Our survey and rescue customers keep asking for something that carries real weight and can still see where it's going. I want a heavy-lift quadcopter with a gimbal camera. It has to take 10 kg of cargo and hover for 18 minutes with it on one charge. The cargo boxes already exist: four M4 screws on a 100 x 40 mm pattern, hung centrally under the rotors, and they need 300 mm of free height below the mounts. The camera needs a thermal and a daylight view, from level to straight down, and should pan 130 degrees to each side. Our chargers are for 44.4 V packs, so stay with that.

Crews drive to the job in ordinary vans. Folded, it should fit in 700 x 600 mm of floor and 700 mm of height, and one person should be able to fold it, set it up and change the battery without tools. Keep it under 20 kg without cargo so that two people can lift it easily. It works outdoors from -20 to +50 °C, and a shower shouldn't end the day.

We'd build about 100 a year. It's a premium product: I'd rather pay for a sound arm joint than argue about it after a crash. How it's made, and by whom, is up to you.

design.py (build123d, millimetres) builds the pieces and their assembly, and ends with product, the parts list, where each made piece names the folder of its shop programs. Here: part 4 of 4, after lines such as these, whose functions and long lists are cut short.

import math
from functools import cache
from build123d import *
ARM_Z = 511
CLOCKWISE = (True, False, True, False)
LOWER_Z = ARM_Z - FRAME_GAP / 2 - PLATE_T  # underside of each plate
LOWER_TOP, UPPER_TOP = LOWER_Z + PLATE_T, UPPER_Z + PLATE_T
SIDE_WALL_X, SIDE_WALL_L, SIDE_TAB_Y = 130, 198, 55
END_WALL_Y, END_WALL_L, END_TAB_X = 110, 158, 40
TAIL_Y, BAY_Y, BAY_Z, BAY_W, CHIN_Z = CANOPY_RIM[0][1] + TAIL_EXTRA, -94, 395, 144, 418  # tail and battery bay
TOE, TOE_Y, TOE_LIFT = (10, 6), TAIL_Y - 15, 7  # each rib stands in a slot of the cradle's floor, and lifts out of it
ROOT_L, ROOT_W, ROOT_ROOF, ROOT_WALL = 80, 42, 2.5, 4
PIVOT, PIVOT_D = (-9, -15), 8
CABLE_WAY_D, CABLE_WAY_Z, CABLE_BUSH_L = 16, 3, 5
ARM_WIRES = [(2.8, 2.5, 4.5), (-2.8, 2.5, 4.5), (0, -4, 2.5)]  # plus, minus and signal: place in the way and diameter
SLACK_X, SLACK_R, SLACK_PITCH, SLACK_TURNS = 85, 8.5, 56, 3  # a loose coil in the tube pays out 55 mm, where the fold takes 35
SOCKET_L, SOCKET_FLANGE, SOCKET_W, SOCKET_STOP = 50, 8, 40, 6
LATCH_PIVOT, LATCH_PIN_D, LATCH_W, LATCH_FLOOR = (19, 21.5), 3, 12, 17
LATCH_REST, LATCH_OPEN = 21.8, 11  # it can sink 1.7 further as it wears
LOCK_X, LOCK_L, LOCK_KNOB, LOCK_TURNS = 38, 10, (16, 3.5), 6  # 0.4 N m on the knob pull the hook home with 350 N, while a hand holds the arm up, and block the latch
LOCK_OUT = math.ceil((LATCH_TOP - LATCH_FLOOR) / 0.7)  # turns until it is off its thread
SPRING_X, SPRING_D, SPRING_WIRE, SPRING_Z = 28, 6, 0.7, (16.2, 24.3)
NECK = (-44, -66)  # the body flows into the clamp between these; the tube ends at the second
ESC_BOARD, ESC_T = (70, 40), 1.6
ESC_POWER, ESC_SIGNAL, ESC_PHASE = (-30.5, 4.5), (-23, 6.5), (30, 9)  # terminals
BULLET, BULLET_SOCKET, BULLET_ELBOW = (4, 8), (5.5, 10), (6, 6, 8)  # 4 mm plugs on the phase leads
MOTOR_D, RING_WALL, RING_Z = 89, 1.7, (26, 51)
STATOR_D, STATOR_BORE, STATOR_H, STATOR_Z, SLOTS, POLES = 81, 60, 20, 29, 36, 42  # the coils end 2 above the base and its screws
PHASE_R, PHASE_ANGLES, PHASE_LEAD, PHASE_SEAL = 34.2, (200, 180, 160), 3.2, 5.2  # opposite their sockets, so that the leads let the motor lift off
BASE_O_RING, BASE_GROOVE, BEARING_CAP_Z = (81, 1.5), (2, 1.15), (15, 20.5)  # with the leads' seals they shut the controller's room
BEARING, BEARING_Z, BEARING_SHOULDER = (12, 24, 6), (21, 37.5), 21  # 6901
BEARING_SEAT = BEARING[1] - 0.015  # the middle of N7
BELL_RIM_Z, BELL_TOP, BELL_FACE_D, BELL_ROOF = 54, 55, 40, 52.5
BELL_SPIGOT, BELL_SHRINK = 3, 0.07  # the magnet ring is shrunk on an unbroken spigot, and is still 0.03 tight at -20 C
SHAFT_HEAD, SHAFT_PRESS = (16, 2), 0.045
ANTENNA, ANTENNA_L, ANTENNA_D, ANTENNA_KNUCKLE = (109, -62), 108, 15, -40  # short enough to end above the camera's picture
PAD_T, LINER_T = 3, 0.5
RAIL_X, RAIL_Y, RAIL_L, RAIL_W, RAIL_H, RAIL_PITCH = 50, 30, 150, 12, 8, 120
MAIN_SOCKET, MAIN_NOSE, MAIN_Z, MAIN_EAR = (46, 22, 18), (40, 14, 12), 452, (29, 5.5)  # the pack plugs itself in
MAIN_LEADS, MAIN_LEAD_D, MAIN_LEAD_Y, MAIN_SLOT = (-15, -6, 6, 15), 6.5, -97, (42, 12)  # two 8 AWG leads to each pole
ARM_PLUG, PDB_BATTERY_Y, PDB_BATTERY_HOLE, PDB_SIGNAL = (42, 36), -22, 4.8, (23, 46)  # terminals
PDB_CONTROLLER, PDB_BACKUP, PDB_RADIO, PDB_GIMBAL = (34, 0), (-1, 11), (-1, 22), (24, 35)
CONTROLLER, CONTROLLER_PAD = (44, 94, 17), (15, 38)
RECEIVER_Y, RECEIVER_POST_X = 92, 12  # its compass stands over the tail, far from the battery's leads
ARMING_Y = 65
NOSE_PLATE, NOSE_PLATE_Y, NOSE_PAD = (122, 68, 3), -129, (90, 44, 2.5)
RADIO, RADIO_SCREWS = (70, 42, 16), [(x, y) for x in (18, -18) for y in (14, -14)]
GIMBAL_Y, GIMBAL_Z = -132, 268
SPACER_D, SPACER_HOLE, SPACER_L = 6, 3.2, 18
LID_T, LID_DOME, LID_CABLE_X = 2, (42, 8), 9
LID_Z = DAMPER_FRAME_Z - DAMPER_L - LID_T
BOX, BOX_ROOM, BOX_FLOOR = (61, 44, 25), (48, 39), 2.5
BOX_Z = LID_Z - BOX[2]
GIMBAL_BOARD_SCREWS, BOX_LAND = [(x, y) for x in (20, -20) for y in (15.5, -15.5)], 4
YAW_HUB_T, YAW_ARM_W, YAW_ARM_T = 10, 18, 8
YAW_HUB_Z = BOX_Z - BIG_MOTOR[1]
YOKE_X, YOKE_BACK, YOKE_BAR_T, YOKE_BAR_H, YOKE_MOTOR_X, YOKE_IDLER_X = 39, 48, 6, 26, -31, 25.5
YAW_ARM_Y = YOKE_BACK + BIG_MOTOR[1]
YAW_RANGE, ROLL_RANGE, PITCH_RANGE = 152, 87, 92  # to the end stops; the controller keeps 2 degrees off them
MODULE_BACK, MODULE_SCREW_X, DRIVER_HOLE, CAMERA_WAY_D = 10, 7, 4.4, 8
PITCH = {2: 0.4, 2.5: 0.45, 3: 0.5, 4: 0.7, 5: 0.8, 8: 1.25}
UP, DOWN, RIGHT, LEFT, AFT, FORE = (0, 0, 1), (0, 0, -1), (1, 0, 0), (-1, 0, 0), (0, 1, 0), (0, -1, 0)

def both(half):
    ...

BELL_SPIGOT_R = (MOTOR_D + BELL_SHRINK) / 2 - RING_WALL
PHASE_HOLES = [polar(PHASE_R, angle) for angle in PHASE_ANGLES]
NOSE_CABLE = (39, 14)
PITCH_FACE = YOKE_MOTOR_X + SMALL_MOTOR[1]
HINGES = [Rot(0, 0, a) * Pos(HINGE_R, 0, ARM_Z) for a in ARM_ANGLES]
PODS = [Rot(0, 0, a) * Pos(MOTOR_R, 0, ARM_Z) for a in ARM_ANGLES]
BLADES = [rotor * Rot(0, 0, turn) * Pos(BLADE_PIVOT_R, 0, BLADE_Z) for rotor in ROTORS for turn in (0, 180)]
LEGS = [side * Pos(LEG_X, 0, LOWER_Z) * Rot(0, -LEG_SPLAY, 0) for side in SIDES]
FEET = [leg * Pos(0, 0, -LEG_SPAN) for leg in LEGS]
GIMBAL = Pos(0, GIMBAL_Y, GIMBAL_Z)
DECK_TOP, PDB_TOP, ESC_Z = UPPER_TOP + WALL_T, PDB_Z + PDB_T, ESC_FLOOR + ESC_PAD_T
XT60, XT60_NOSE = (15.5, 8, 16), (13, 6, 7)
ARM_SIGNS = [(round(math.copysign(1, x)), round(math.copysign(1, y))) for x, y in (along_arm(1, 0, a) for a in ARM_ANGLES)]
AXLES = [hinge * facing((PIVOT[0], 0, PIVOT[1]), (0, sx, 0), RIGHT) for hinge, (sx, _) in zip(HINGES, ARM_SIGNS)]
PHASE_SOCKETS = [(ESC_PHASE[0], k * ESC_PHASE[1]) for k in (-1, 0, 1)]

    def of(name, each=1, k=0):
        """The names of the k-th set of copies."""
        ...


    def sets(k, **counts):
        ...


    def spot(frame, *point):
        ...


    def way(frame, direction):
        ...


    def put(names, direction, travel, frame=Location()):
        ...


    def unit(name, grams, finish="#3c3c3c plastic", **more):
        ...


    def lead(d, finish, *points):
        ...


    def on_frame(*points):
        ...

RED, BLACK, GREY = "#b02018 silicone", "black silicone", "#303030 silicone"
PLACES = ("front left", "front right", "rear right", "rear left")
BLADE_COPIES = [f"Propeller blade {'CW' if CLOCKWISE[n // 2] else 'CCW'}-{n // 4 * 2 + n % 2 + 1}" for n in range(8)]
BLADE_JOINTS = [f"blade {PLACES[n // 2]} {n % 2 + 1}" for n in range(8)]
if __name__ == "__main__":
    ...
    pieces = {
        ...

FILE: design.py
        **{f"{kind} camera": unit(name, grams, threads=[{"male": False, "d": 2, "pitch": PITCH[2], "from": [x, 0, 0], "to": [x, -4, 0]} for x in both(MODULE_SCREW_X)])
           for kind, name, grams in (("Thermal", "thermal camera core 640 x 512 with lens, 5 V 1 W", 24),
                                     ("Daylight", "4K camera module with lens and inertial sensor, 5 V 2 W", 28))},
        "Thermal window": unit("germanium window 17 x 1", 1.2, "#4c4c50 glass", material="glass"),
        "Daylight window": unit("coated glass window 22 x 1", 1, "clear", material="glass"),
    }

    bodies, joints, stops, springs, drives, cables, arm_groups, arm_steps, propeller_steps = {"frame": []}, [], [], [], [], [], [], [], []
    joins = [
        *[[a, "Upper plate-1", "press"] for a in of("Canopy nut", 8)], ["Canopy gasket-1", "Upper plate-1", "glue"],
        *[[a, "Battery door-1", "glue"] for a in of("Door pad", 2)], ["Nose panel-1", "Belly-1", "glue"],
        *[[a, "Battery cradle-1", "press"] for a in of("Rail nut", 4)], *[[a, b, "glue"] for a in of("Battery pad", 2) for b in ("Battery cradle-1", "Battery liner-1")],
        *[[a, "Battery cradle-1", "glue"] for a in of("Side liner", 2)],
        *[[a, "Lower plate-1", "glue"] for a in of("Battery guide", 2)], ["Battery-1", "Battery socket-1", "press"], ["Lead grommet-1", "Lower plate-1", "press"],
        *[[a, b, "glue"] for a in of("Controller pad", 4) for b in ("Avionics deck-1", "Flight controller-1")],
        *[[a, b, "snap"] for a in of("Damper", 4) for b in ("Damper frame-1", "Gimbal lid-1")],
        ["Grommet-1", "Nose plate-1", "press"], ["Grommet-2", "Gimbal lid-1", "press"],
        *[[a, b, "glue"] for a, b in zip(of("Wire bush", 3), ("Gimbal box-1", "Yaw arm-1", "Yoke-1"))],
        ["Idler pin-1", "Camera housing-1", "glue"], ["Idler pin-1", "Idler bearing inner-1", "press"], ["Idler bearing outer-1", "Yoke-1", "press"],
        ["Yaw stop pin-1", "Yaw arm-1", "press"], *[[a, "Yoke-1", "press"] for a in of("Roll stop pin", 2)],
        ["USB cap-1", "Gimbal box-1", "press"], ["Camera bush-1", "Camera housing-1", "glue"], *[[a, "Camera housing-1", "press"] for a in of("Hole plug", 3)],
        *[[a, "Camera front-1", "press"] for a in of("Camera insert", 4)], ["Thermal window-1", "Camera front-1", "glue"], ["Daylight window-1", "Camera front-1", "glue"],
    ]

    for k, (place, hinge, axle, pod, (sx, sy)) in enumerate(zip(PLACES, HINGES, AXLES, PODS, ARM_SIGNS)):
        one = lambda name: f"{name}-{k + 1}"
        arm, catch, lock, spin, across = f"arm {place}", f"latch {place}", f"lock {place}", f"rotor {place}", way(hinge, AFT)
        bushes, clamps = of("Cable bush", 2, k) + [one("Cable liner")], of("Cable clamp", 2, k)
        bodies[arm] = sets(k, Arm_socket=1, Hinge_bush=1, Tongue_bush=1, Friction_disc=1, Latch_pin=1, Latch_spring=1, Arm_tube=1, Tube_screw=2, Pod_housing=1, Clamp_cap=1, Clamp_screw=6,
                           Locating_screw=1, Lamp_cover=1, Lamp_screw=2, Thermal_pad=1, Speed_controller=1, Controller_screw=4, Phase_socket=3, Phase_plug=3, Motor_base=1,
                           Phase_seal=3, Bearing_cap=1, Motor_screw_with_thread_lock=4, Stator=1, Motor_bearing_outer=2, Bearing_spacer=1, Bearing_circlip=1)
        bodies[arm] += [*bushes[1:], clamps[1], one("Base O-ring")]
        bodies[catch], bodies[lock] = [one("Latch")], [one("Lock screw")]
        bodies[spin] = sets(k, Bell=1, Magnet_ring=1, Motor_shaft=1, Thrust_washer=1, Shaft_screw=1, Motor_bearing_inner=2, Wave_spring=1, Hub=1, Hub_screw=4, Hub_cap=1,
                            Pivot_sleeve=2, Blade_spring=2, Friction_washer=4, Pivot_bolt=2)
        joints += [
            {"name": f"fold {place}", "type": "hinge", "on": "frame", "moves": arm, "at": spot(hinge, PIVOT[0], 0, PIVOT[1]), "axis": across, "range": [0, 90],
             "after": {lock: 360 * LOCK_TURNS, catch: LATCH_OPEN}, "holds_by": [one("Friction disc"), one("Hinge block")]},
            {"name": catch, "type": "hinge", "on": arm, "moves": catch, "at": spot(hinge, LATCH_PIVOT[0], 0, LATCH_PIVOT[1]), "axis": across, "range": [0, LATCH_OPEN],
             "after": {lock: 360 * LOCK_TURNS}},
            {"name": lock, "type": "screw", "on": catch, "moves": lock, "at": spot(hinge, LOCK_X, 0, LATCH_FLOOR), "axis": UP, "pitch": PITCH[4], "range": [0, 360 * LOCK_OUT],
             "comes_out": True},
            {"name": spin, "type": "hinge", "on": arm, "moves": spin, "at": spot(pod, 0, 0, STATOR_Z), "axis": DOWN if CLOCKWISE[k] else UP},
        ]
        stops += [{"joint": f"fold {place}", "at": end, "between": [one("Arm socket"), one("Hinge block")]} for end in (0, 90)]
        stops += [{"joint": joint, "at": end, "between": [one(a), one(b)]}
                  for joint, end, a, b in ((catch, 0, "Latch", "Catch pin"), (catch, LATCH_OPEN, "Latch", "Arm socket"), (lock, 0, "Lock screw", "Arm socket"))]
        springs.append({"copy": one("Latch spring"), "from": [arm, spot(hinge, SPRING_X, 0, SPRING_Z[0])], "to": [catch, spot(hinge, SPRING_X, 0, SPRING_Z[1])]})
        drives.append({"joint": spin, "by": [one("Stator"), one("Magnet ring")], "rated": 2.6, "peak": 5.2, "speed": 3840 * 6})
        joins += [
            *[[a, one("Arm socket"), "press"] for a in sets(k, Hinge_bush=1, Tongue_bush=1, Latch_pin=1)], [one("Friction disc"), one("Arm socket"), "glue"],
            *[[a, one("Hinge block"), "press"] for a in sets(k, Ear_bush=1, Catch_pin=1)],
            [one("Arm tube"), one("Arm socket"), "glue"], *[[one("Arm tube"), one(half), "clamp"] for half in ("Pod housing", "Clamp cap")],
            [one("Stator"), one("Motor base"), "glue"], [one("Motor shaft"), one("Bell"), "press"],
            [one("Magnet ring"), one("Bell"), "press"],  # with retaining compound
            *[[a, one("Motor base"), "press"] for a in sets(k, Phase_seal=3, Bearing_cap=1)], *[[a, one("Speed controller"), "solder"] for a in of("Phase socket", 3, k)],
            *[[a, b, "press"] for a, b in zip(of("Phase plug", 3, k), of("Phase socket", 3, k))],
            *[[a, one("Motor base"), "press"] for a in of("Motor bearing outer", 2, k)],
            *[[a, one("Motor shaft"), "press"] for a in of("Motor bearing inner", 2, k)],  # a push fit, so that the wave spring can preload them
            [one("Thermal pad"), one("Pod housing"), "glue"],  # it sticks by its own tack
            *[[a, one(b), "glue"] for a, b in zip(bushes, ("Hinge block", "Arm socket", "Pod housing"))],
            [clamps[0], one("Hinge block"), "press"], [clamps[1], one("Pod housing"), "press"],
            [one("Bearing circlip"), one("Motor base"), "snap"], [one("Power socket"), "Distribution board-1", "solder"], [one("Arm fuse"), "Distribution board-1", "solder"], [one("Power plug"), one("Power socket"), "press"],
        ]
        for n in (2 * k, 2 * k + 1):
            bodies[BLADE_JOINTS[n]] = [BLADE_COPIES[n]]
            joints.append({"name": BLADE_JOINTS[n], "type": "hinge", "on": spin, "moves": BLADE_JOINTS[n], "at": spot(BLADES[n], 0, 0, 0), "axis": UP, "range": [-90, 90],
                           "holds_by": [f"Friction washer-{2 * n + 1}", BLADE_COPIES[n]]})
            stops += [{"joint": BLADE_JOINTS[n], "at": end, "between": [BLADE_COPIES[n], one("Hub")]} for end in (-90, 90)]

        def up_the_arm(y, z):
            high, first, rate = z + CABLE_WAY_Z, math.atan2(z, 2 * y), 2 * math.pi * SLACK_R / SLACK_PITCH
            coil = [(arm, hinge, (SLACK_X + n * SLACK_PITCH / 4, SLACK_R * math.cos(a), SLACK_R * math.sin(a)), (1, -rate * math.sin(a), rate * math.cos(a)))
                    for n, a in ((n, first + n * math.pi / 2) for n in range(4 * SLACK_TURNS + 1))]
            return [*[("frame", hinge, (x, y, high), RIGHT) for x in (-ROOT_L - 2, ROOT_WALL - ROOT_L)], ("frame", hinge, (-44, y, high - 4), RIGHT),
                    *[(arm, hinge, (x, y, high), RIGHT) for x in (SOCKET_STOP, SOCKET_L)], *coil, *[(arm, pod, (NECK[1] + x, y, z), RIGHT) for x in (-30, -2, ROOT_WALL)]]

        pad_z = ESC_Z + ESC_T
        for (y, z, d), colour in zip(ARM_WIRES, (RED, BLACK)):
            start = (sx * (ARM_PLUG[0] + XT60[2] / 2 + 10), sy * ARM_PLUG[1] + sx * y * 1.2, PDB_TOP + XT60[1] / 2)
            cables.append(lead(d, colour, *on_frame((start, (sx, 0, 0))), *up_the_arm(y, z),
                               (arm, pod, (ESC_POWER[0], math.copysign(ESC_POWER[1], y), pad_z + 1), (1, 0, -1))))
        y, z, d = ARM_WIRES[2]
        cables.append(lead(d, GREY, *on_frame(((sx * PDB_SIGNAL[0], sy * PDB_SIGNAL[1], PDB_TOP), UP), ((sx * 36, sy * 52, ARM_Z + 4), (sx, 0.6 * sy, 0))), *up_the_arm(y, z),
                           (arm, pod, (-36, 0, -1), (1, 0, 0.2)), (arm, pod, (*ESC_SIGNAL, pad_z), DOWN)))
        over_cans, plug_z = BEARING_CAP_Z[0] - 0.8 - PHASE_LEAD / 2, pad_z + BULLET_SOCKET[1] + BULLET_ELBOW[2] - 3
        cables += [lead(PHASE_LEAD, BLACK, *[(arm, pod, p, w) for p, w in (((x, y, STATOR_Z - 2), DOWN), ((x, y, over_cans + 10), DOWN), ((x + 10, y, over_cans), RIGHT),
                                                                         ((0, y, over_cans), RIGHT), ((end - BULLET_ELBOW[0] / 2, across_y, plug_z), RIGHT))])
                   for (x, y), (end, across_y) in zip(PHASE_HOLES, PHASE_SOCKETS)]

        outer, inner, washers = of("Motor bearing outer", 2, k), of("Motor bearing inner", 2, k), of("Friction washer", 4, k)
        arm_groups += [
            {"group": f"block {place}", "steps": [{"put": [one("Hinge block")]}, put(bushes[0], RIGHT, 10, hinge), put(sets(k, Ear_bush=1, Catch_pin=1), UP, 45, axle)]},
            {"group": f"controller {place}", "steps": [{"put": [one("Speed controller")]}, put(of("Phase socket", 3, k), UP, 5)]},
            {"group": f"bell {place}", "steps": [{"put": [one("Bell")]}, put(one("Motor shaft"), UP, 40), put(one("Magnet ring"), DOWN, 30)]},
            {"group": f"motor {place}", "steps": [
                {"put": [one("Motor base")]}, put(of("Phase seal", 3, k) + [one("Base O-ring")], DOWN, 10), put([outer[0], inner[0]], UP, 30), put(one("Bearing spacer"), UP, 30),
                put([outer[1], inner[1]], UP, 15), put(one("Bearing circlip"), UP, 10), put(one("Stator"), UP, 25), put(one("Wave spring"), UP, 10), put(f"@bell {place}", UP, 35),
                put(one("Thrust washer"), DOWN, 10), put(one("Shaft screw"), DOWN, 15), put(one("Bearing cap"), DOWN, 10)]},
            {"group": f"pod {place}", "steps": [
                {"put": [one("Pod housing")]}, put(bushes[2], LEFT, 95, hinge), put(clamps[1], LEFT, 70, hinge), put(one("Lamp cover"), DOWN, 15),
                put(of("Lamp screw", 2, k), DOWN, 25), put(one("Thermal pad"), UP, 35), put(f"@controller {place}", UP, 35), put(of("Controller screw", 4, k), UP, 40),
                put(of("Phase plug", 3, k), UP, 30), put(f"@motor {place}", UP, 15), put(of("Motor screw with thread lock", 4, k), DOWN, 45)]},
            {"group": arm, "steps": [
                {"put": [one("Arm socket")]}, put(one("Hinge bush"), DOWN, 25, axle), put(one("Tongue bush"), UP, 25, axle), put(one("Friction disc"), UP, 15, axle),
                put(bushes[1], RIGHT, 55, hinge),
                put(one("Arm tube"), RIGHT, 50, hinge), *[put(a, direction, 10, hinge) for a, direction in zip(of("Tube screw", 2, k), (AFT, FORE))],
                put(f"@pod {place}", RIGHT, 65, hinge), put(one("Clamp cap"), UP, 25), put(sets(k, Clamp_screw=6, Locating_screw=1), UP, 30)]},
            {"group": f"propeller {place}", "steps": [
                {"put": [one("Hub")]}, put(of("Pivot sleeve", 2, k), UP, 15), put(of("Blade spring", 2, k), UP, 15), put(washers[::2], UP, 15),
                put(BLADE_COPIES[2 * k:2 * k + 2], UP, 25), put(washers[1::2], UP, 15), put(one("Hub cap"), UP, 15), put(of("Pivot bolt", 2, k), UP, 25)]},
        ]
        arm_steps += [put(f"@{arm}", RIGHT, 45, hinge), put(one("Hinge washer"), DOWN, 20), put(one("Hinge pin"), DOWN, 55, axle), put(one("Hinge spring"), UP, 15, axle),
                      put(one("Hinge nut"), UP, 15, axle), put(one("Latch spring"), UP, 15), put(one("Latch"), UP, 15), put(one("Latch pin"), FORE, 35, hinge),
                      put(one("Lock screw"), UP, 15), put(clamps[0], LEFT, 10, hinge)]
        propeller_steps += [put(f"@propeller {place}", UP, 10), put(of("Hub screw", 4, k), UP, 30)]

    leg_groups = []
    for k, foot in enumerate(FEET):
        halves, caps = of("Tee half", 2, k), of("Skid cap", 2, k)
        joins += [[f"Leg tube-{k + 1}", f"Leg bracket-{k + 1}", "clamp"], *[[f"Leg tube-{k + 1}", a, "clamp"] for a in halves], *[[a, f"Skid tube-{k + 1}", "press"] for a in caps]]
        leg_groups.append({"group": f"leg {k + 1}", "steps": [
            {"put": [halves[1]]}, put(sets(k, Leg_tube=1, Skid_tube=1), RIGHT, 25, foot), put(halves[0], RIGHT, 25, foot), put(sets(k, Tee_bolt=4, Leg_bolt=1), RIGHT, 50, foot),
            put(sets(k, Tee_nut=5, Skid_bolt=2), LEFT, 45, foot), put(of("Skid nut", 2, k), RIGHT, 20, foot), put(caps[0], FORE, 45, foot), put(caps[1], AFT, 45, foot),
            put(f"Leg bracket-{k + 1}", UP, 60, foot), put(of("Pinch screw", 2, k), FORE, 45, foot)]})

    bodies["yaw"] = sets(0, Yaw_rotor=1, Yaw_arm=1, Yaw_stop_pin=1, Yaw_rotor_screw=3, Roll_stator=1, Roll_stator_screw=3) + ["Wire bush-2"]
    bodies["roll"] = sets(0, Roll_rotor=1, Yoke=1, Roll_stop_pin=2, Pitch_stop_screw=1, Roll_rotor_screw=3, Pitch_stator=1, Pitch_stator_screw=3, Idler_bearing_outer=1) + ["Wire bush-3"]
    bodies["camera"] = sets(0, Pitch_rotor=1, Pitch_rotor_screw=3, Camera_housing=1, Camera_bush=1, Hole_plug=3, Camera_gasket=1, Camera_front=1, Camera_insert=4, Camera_front_screw=4,
                            Thermal_camera=1, Daylight_camera=1, Module_screw=4, Thermal_window=1, Daylight_window=1, Idler_bearing_inner=1, Idler_pin=1)
    for axis, on, moves, direction, swing, rated, pins, other in (("Yaw", "frame", "yaw", UP, YAW_RANGE, 0.08, ["Yaw stop pin-1"] * 2, "Gimbal box-1"),
                                                                 ("Roll", "yaw", "roll", AFT, ROLL_RANGE, 0.08, of("Roll stop pin", 2)[::-1], "Yaw arm-1"),
                                                                 ("Pitch", "roll", "camera", RIGHT, PITCH_RANGE, 0.04, ["Pitch stop screw-1"] * 2, "Camera housing-1")):
        name = f"gimbal {axis.lower()}"
        joints.append({"name": name, "type": "hinge", "on": on, "moves": moves, "at": spot(GIMBAL, 0, 0, 0), "axis": direction, "range": [-swing, swing]})
        stops += [{"joint": name, "at": end, "between": [pin, other]} for end, pin in zip(both(swing), pins)]
        drives.append({"joint": name, "by": [f"{axis} stator-1", f"{axis} rotor-1"], "rated": rated, "peak": 2.5 * rated, "speed": 120})

    # Supply rails
    #   44.4 V (50.4 full), 38 A in hover, 75 A with 10 kg, 240 A for seconds at full thrust: battery, 300 A socket, two 8 AWG leads to each pole, distribution board with shunts
    #   44.4 V, 10 to 19 A in hover, 60 A peak to each arm: 80 A fuse, XT60, 12 AWG pair through hinge and tube, speed controller, three plugged phase leads to the stator
    #   5 V, 1 A, twice, from two converters of the distribution board: the flight controller's two inlets; it feeds satellite receiver and status lamp
    #   12 V, 1 A, from a third converter: radio
    #   12 V, 1 A, from a fourth: the gimbal controller's three motors, whose current it limits
    #   5 V, 1 A, from a fifth: both cameras, 0.6 A, and the gimbal controller's logic and encoders, 0.2 A
    # Signals
    #   flight controller to the distribution board (throttles, current, voltage), and from there a lead up each arm to its speed controller, which also feeds the lamp
    #   flight controller to receiver, radio, arming switch and status lamp; radio to both antennas and to the gimbal
    #   gimbal controller through the hollow shafts to the yaw, roll and pitch motors with their encoders, and to the cameras
    # Where an arm's leads slide through hinge and socket they run in one braided sleeve, which isn't drawn
    # The arming switch and the remote's motor stop cut all throttles; the battery's button cuts the supply, and precharges it before it closes.
    fc_z, radio_z, board_z = DECK_TOP + PAD_T + 8, CHIN_Z + NOSE_PAD[2] + 8, BOX_Z + BOX_FLOOR + BOX_LAND
    radio_top, yaw_back = CHIN_Z + NOSE_PAD[2] + RADIO[2], YAW_ARM_Y + YAW_ARM_T
    arch, aisle = 3.7 * MAIN_LEAD_D, MAIN_LEADS[-1] + 7.5  # the battery's leads arch over the board, and the thin ones pass beside them

    def to_gimbal(dx):
        x, y = NOSE_CABLE[0] + dx, NOSE_PLATE_Y + NOSE_CABLE[1]
        return [((x, y, CHIN_Z + 6), DOWN), ((x, y, CHIN_Z - 5), DOWN), ((24, GIMBAL_Y + 3, 402 - dx), (-1, -0.5, -0.2)),
                *[((LID_CABLE_X + dx, GIMBAL_Y, GIMBAL_Z + z), DOWN) for z in (LID_Z + LID_DOME[1] + 4, board_z + 5)]]

    for side, colour in ((1, RED), (-1, BLACK)):
        cables += [
            *[lead(MAIN_LEAD_D, colour, *on_frame(((x, MAIN_LEAD_Y, MAIN_Z + MAIN_SOCKET[1] / 2), UP), ((x, MAIN_LEAD_Y, PDB_TOP), UP), ((x, MAIN_LEAD_Y + arch, PDB_TOP + arch), AFT),
                                                  ((x, PDB_BATTERY_Y - arch, PDB_TOP + arch), AFT), ((x, PDB_BATTERY_Y, PDB_TOP), DOWN))) for x in MAIN_LEADS if x * side > 0],
            lead(2.5, BLACK, *on_frame(((side * RADIO[0] / 2, -120, radio_z), (side, 0, 0)), ((side * 46, -120, 445), UP), ((side * 20, -126, 466), (-side, 0, 0.5)),
                                       ((side * 5, -128, LOWER_Z), UP),
                                       ((side * 18, -122, 503), (side, 0.5, 0.2)), ((side * 46, -END_WALL_Y, 505), (side * 0.4, 1, 0)),
                                       ((side * 62, -80, 524), (side * 0.5, 1, 0.2)),
                                       ((side * 92, -60, 522), (side, 0, -0.4)), ((side * ANTENNA[0], ANTENNA[1], LOWER_TOP + 9), DOWN))),
            *[lead(1.4, core, *on_frame(((side * (SIDE_WALL_X - 17), side * ARMING_Y + d, ARM_Z), (-side, 0, 0)), ((side * 80, side * 44 + d, 524), (-side, -0.5 * side, 0.1)),
                                        ((side * 48, side * 24 + d, 527), (-side, -0.3 * side, 0.2)), ((side * 37, side * 20 + d, DECK_TOP), UP),
                                        ((side * CONTROLLER[0] / 2, side * 20 + d, fc_z + 2), (-side, 0, 0)))) for d, core in ((0.8, RED), (-0.8, BLACK))],
        ]
    cables += [
        lead(2.5, BLACK, *on_frame(((*PDB_GIMBAL, PDB_TOP), UP), ((aisle, 18, ARM_Z + 9), FORE), ((aisle, -96, ARM_Z + 2), FORE), ((12, -END_WALL_Y, ARM_Z - 4), (-1, -1, -0.3)),
                                   ((4, -123.5, LOWER_TOP), DOWN), ((22, -113, 462), (1, 0, -0.6)), *to_gimbal(1.25))),
        lead(3.5, GREY, *on_frame(((*PDB_CONTROLLER, PDB_TOP), UP), ((36, 0, DECK_TOP), UP), ((CONTROLLER[0] / 2, 0, fc_z + 4), LEFT))),
        lead(3, GREY, *on_frame(((0, RECEIVER_Y - 25, UPPER_TOP + SPACER_L + 5), FORE), ((0, CONTROLLER[1] / 2, fc_z + 3), (0, -1, -0.3)))),
        lead(2.5, GREY, *on_frame(((*PDB_BACKUP, PDB_TOP), UP), ((-18, PDB_BACKUP[1], ARM_Z + 11), LEFT), ((-36, 8, DECK_TOP), UP), ((-CONTROLLER[0] / 2, 8, fc_z + 4), RIGHT))),
        lead(2.5, GREY, *on_frame(((*PDB_RADIO, PDB_TOP), UP), ((-12, 17, ARM_Z + 4), (-1, -0.7, 0)), ((-aisle, -8, ARM_Z + 4), FORE), ((-aisle, -94, ARM_Z + 1), FORE),
                                  ((-12, -END_WALL_Y, ARM_Z - 4), (1, -1, -0.4)), ((-2, -124, LOWER_TOP), DOWN), ((0, -124, radio_top), DOWN))),
        lead(2.5, GREY, *on_frame(((-CONTROLLER[0] / 2, 0, fc_z + 2), LEFT), ((-36, -4, DECK_TOP), DOWN), ((-aisle, -36, 522), FORE), ((-aisle, -94, 520), FORE),
                                  ((-12, -END_WALL_Y, 517), (1, -1, -0.3)), ((0, -132, LOWER_TOP + 6), DOWN), ((0, -132, radio_top), DOWN))),
        lead(2.5, GREY, *on_frame(((24, NOSE_PLATE_Y + NOSE_CABLE[1], radio_top), UP), ((32, NOSE_PLATE_Y + NOSE_CABLE[1], radio_top + 9), RIGHT), *to_gimbal(-1.25))),
        lead(1.4, BLACK, ("frame", GIMBAL, (0, 7, board_z), DOWN), ("frame", GIMBAL, (0, 3, BOX_Z + 1), DOWN), ("frame", GIMBAL, (0, 4.3, BOX_Z), (0, 1, -1))),
        lead(1.6, BLACK, ("frame", GIMBAL, (0, -2.5, board_z + 1), DOWN), ("frame", GIMBAL, (0, -1, BOX_Z), DOWN), ("yaw", GIMBAL, (0, -1, YAW_HUB_Z + 3), DOWN),
             ("yaw", GIMBAL, (0, 6, YAW_HUB_Z - 2.4), AFT),
             ("yaw", GIMBAL, (0, yaw_back - 9, YAW_HUB_Z - 1.6), AFT), ("yaw", GIMBAL, (0, yaw_back - 1.6, YAW_HUB_Z - 9), DOWN), ("yaw", GIMBAL, (0, yaw_back - 1.6, 8), DOWN),
             ("yaw", GIMBAL, (0, YAW_ARM_Y, 3.2), (0, -1, -0.2))),
        lead(1.6, BLACK, ("yaw", GIMBAL, (0, YAW_ARM_Y, 0), FORE), ("roll", GIMBAL, (1, YOKE_BACK + 3.5, 0), FORE), ("roll", GIMBAL, (-6, YOKE_BACK - 1.8, 0), LEFT),
             ("roll", GIMBAL, (-26, YOKE_BACK - 1.5, 0), LEFT),
             ("roll", GIMBAL, (1.6 - YOKE_X, 32, 0), FORE), ("roll", GIMBAL, (1.6 - YOKE_X, 8, 0), FORE), ("roll", GIMBAL, (YOKE_MOTOR_X, 3.2, 0), (1, -0.2, 0))),
        *[lead(1.4, BLACK, ("roll", GIMBAL, (YOKE_MOTOR_X, 0, side), RIGHT), ("camera", GIMBAL, (PITCH_FACE + 2, 0, side), RIGHT),
               ("camera", GIMBAL, (-9, 0, side * 2.6), (1, 0, side * 0.5))) for side in (1, -1)],
    ]

    gimbal_groups = [
        {"group": "camera front", "steps": [{"put": ["Camera front-1"]}, put(of("Camera insert", 4), AFT, 5), put(["Thermal window-1", "Daylight window-1"], FORE, 5)]},
        {"group": "camera", "steps": [
            {"put": ["Camera housing-1"]}, put("Camera bush-1", LEFT, 15), put(["Pitch stator-1", "Pitch rotor-1"], LEFT, 15),
            put(of("Pitch rotor screw", 3), RIGHT, 50), put(of("Hole plug", 3), RIGHT, 5),
            put(["Thermal camera-1", "Daylight camera-1"], FORE, 40), put(of("Module screw", 4), AFT, 25), put("Camera gasket-1", FORE, 10), put("@camera front", FORE, 10),
            put(of("Camera front screw", 4), AFT, 55)]},
        # the idler's pin slides in the camera until the stator's screws are tight, and its adhesive cures there: no tolerance loads the bearings along the axis
        {"group": "yoke", "steps": [
            {"put": ["Yoke-1"]}, put(["Roll stator-1", "Roll rotor-1"] + of("Roll stop pin", 2), AFT, 10), put(of("Roll rotor screw", 3), FORE, 65), put("@camera", FORE, 45),
            put("Wire bush-3", LEFT, 15), put(["Idler bearing outer-1", "Idler bearing inner-1"], RIGHT, 15), put("Idler pin-1", RIGHT, 25),
            put(of("Pitch stator screw", 3) + ["Pitch stop screw-1"], LEFT, 20)]},
        {"group": "yaw arm", "steps": [{"put": ["Yaw arm-1"]}, put("Yaw stop pin-1", UP, 15), put("Wire bush-2", FORE, 10)]},
        {"group": "gimbal", "steps": [
            {"put": ["Gimbal box-1"]}, put("Wire bush-1", DOWN, 5), put(["Yaw stator-1", "Yaw rotor-1"], DOWN, 10), put(of("Yaw stator screw", 3), UP, 30),
            put("Gimbal controller-1", UP, 25), put(of("Gimbal board screw", 4), UP, 25), put("Gimbal lid-1", UP, 10), put(of("Lid screw", 4) + ["Grommet-2"], UP, 20),
            put("USB cap-1", FORE, 5), put("@yaw arm", DOWN, 20), put(of("Yaw rotor screw", 3), DOWN, 20), put("@yoke", FORE, 90), put(of("Roll stator screw", 3), AFT, 15),
            put(of("Damper", 4), UP, 10)]},
        {"group": "nose", "steps": [
            {"put": ["Nose plate-1"]}, put("Radio-1", UP, 10), put(of("Radio screw", 4) + ["Grommet-1"], DOWN, 20), put(of("Spacer", 6)[2:], DOWN, 10),
            put("Damper frame-1", DOWN, 10), put(of("Spacer screw", 6)[2:], DOWN, 30), put("@gimbal", DOWN, 10)]},
    ]
    order = [
        *arm_groups, *leg_groups, *gimbal_groups,
        {"group": "upper plate", "steps": [
            {"put": ["Upper plate-1"]}, put(of("Canopy nut", 8), DOWN, 5), put("Canopy gasket-1", UP, 5), put(of("Spacer", 2), UP, 5), put("Satellite receiver-1", UP, 5),
            put(of("Spacer screw", 2), DOWN, 30)]},
        {"group": "distribution board", "steps": [{"put": ["Distribution board-1"]}, put(of("Power socket", 4) + of("Arm fuse", 4), UP, 5)]},
        {"group": "bulkhead", "steps": [{"put": ["Battery bulkhead-1"]}, put("Battery socket-1", FORE, 5), put(of("Socket screw", 2), AFT, 10)]},
        {"group": "cradle", "steps": [
            {"put": ["Battery cradle-1"]}, put(of("Rail nut", 4), UP, 90), put(of("Battery pad", 2), UP, 90), put("Battery liner-1", UP, 90), put(of("Side liner", 2), UP, 90),
            put("@bulkhead", UP, 90)]},
        {"group": "belly", "steps": [{"put": ["Belly-1"]}, put("Nose panel-1", FORE, 10)]},
        {"group": "door", "steps": [{"put": ["Battery door-1"]}, put(of("Door pad", 2), FORE, 10)]},
        {"group": "right wall", "steps": [{"put": ["Side wall-1"]}, put("Arming switch-1", LEFT, 15), put("Panel nut-1", RIGHT, 15)]},
        {"group": "left wall", "steps": [{"put": ["Side wall-2"]}, put("Status lamp-1", LEFT, 25), put("Panel nut-2", RIGHT, 25)]},
        {"put": ["Lower plate-1"]},
        *[put(f"@block {place}", UP, 10) for place in PLACES], put(of("Frame standoff", 8), UP, 10), put(of("Lower block screw", 16) + of("Lower standoff screw", 8), DOWN, 15),
        put(of("Nose post", 4), DOWN, 10), put(of("Nose post screw", 4), UP, 60),
        put(of("Antenna socket", 2) + ["Lead grommet-1"] + of("Board standoff", 4) + of("Door anchor", 2), UP, 60),
        put(of("Antenna nut", 2) + of("Anchor screw", 4) + of("Board standoff screw", 4) + of("Battery guide", 2), DOWN, 20),
        put("@distribution board", UP, 50), put(of("Board screw", 4), UP, 50),
        put("@cradle", DOWN, 70), put(of("Cradle screw", 8), DOWN, 100), put(of("Cradle nut", 8), UP, 50),
        *arm_steps, *[put(f"Power plug-{k + 1}", (sx, 0, 0), 10) for k, (sx, _) in enumerate(ARM_SIGNS)],
        put("@right wall", UP, 50), put("@left wall", UP, 50), put(of("End wall", 2) + of("Leg rib", 4), UP, 50),
        put("@upper plate", UP, 10), {"put": ["Avionics deck-1"], "path": [[0, 0, 6], [0, -15, 0], [0, 0, 40]]},
        put(of("Upper block screw", 16) + of("Upper standoff screw", 8), UP, 20),
        put(of("Controller pad", 4), UP, 10), put("Flight controller-1", UP, 10),
        put(of("Rail O-ring", 4), DOWN, 5), put("@belly", DOWN, 150), put(of("Payload rail", 2), DOWN, 10), put(of("Rail screw", 4), DOWN, 20),
        put("@nose", DOWN, 30), put(of("Nose plate screw", 4), DOWN, 20),
        put("@leg 1", DOWN, 20, LEGS[0]), put("@leg 2", DOWN, 20, LEGS[1]), put(of("Leg screw", 8), UP, 65), put(of("Antenna", 2), DOWN, 15),
        put("Canopy-1", UP, 50), put(of("Canopy washer", 8), UP, 40), put(of("Canopy screw", 8), UP, 40),
        *propeller_steps,
        put("Battery-1", AFT, 330), {"put": ["@door"], "path": [[0, 0, TOE_LIFT], [0, 35, 0]]}, put(of("Door thumb screw", 2), AFT, 15),
    ]

    def running(turns, yaw, roll, pitch):
        return {**{f"rotor {place}": 360 * turns for place in PLACES}, "gimbal yaw": yaw, "gimbal roll": roll, "gimbal pitch": pitch}

    product = {
        "name": "Folding heavy-lift quadcopter drone with gimbal camera",
        "yearly": 100,
        "pieces": pieces, "bodies": bodies, "joins": joins, "joints": joints, "stops": stops, "springs": springs, "drives": drives, "cables": cables, "order": order,
        "balances": True,  # it flies
        "tolerances": {
            "Motor shaft": {"features": [{"at": [BEARING[0] / 2, 0, BEARING_Z[0] + 3], "size": "h6", "ra": 0.8},
                                         {"at": [(BEARING[0] + SHAFT_PRESS) / 2, 0, BELL_ROOF], "size": "js6", "ra": 0.8}]},
            "Bell": {"features": [{"at": [BEARING[0] / 2, 0, BELL_ROOF], "size": "H6", "ra": 0.8}, {"at": [BELL_SPIGOT_R, 0, RING_Z[1] - BELL_SPIGOT / 2], "size": "js7", "ra": 1.6}]},
            "Motor base": {"features": [{"at": [BEARING_SEAT / 2, 0, BEARING_Z[0] + 3], "size": "JS7", "ra": 0.8}]},
        },
        "tools": [{"on": rail, "at": [x, 0, BAY_Z - RAIL_H], "payload_kg": 5} for rail, x in zip(of("Payload rail", 2), both(RAIL_X))],
        "carries": [{"on": of("Payload rail", 2), "newtons": 98}],
        "show": [
            {"move": running(3, 100, 0, 45), "seconds": 1.4, "steady": True},
            {"move": running(7, -100, 25, 90), "seconds": 1.8, "steady": True},
            {"move": running(9, 0, 0, 0), "seconds": 1, "steady": True},
            {"move": {**{name: 80 * (1 - n % 2 * 2) for n, name in enumerate(BLADE_JOINTS)}, **{f"lock {place}": 360 * LOCK_TURNS for place in PLACES}}, "seconds": 0.8},
            {"move": {f"latch {place}": LATCH_OPEN for place in PLACES}, "seconds": 0.3},
            {"move": {f"fold {place}": 90 for place in PLACES}, "seconds": 1.2},
        ],
        "spec": {"grams": 15500, "size": [None, None, 608], "volts": 44.4, "watts": 3000, "run_hours": 0.3, "celsius": [-20, 50], "rpm": 3840, "use": "outdoor"},
    }
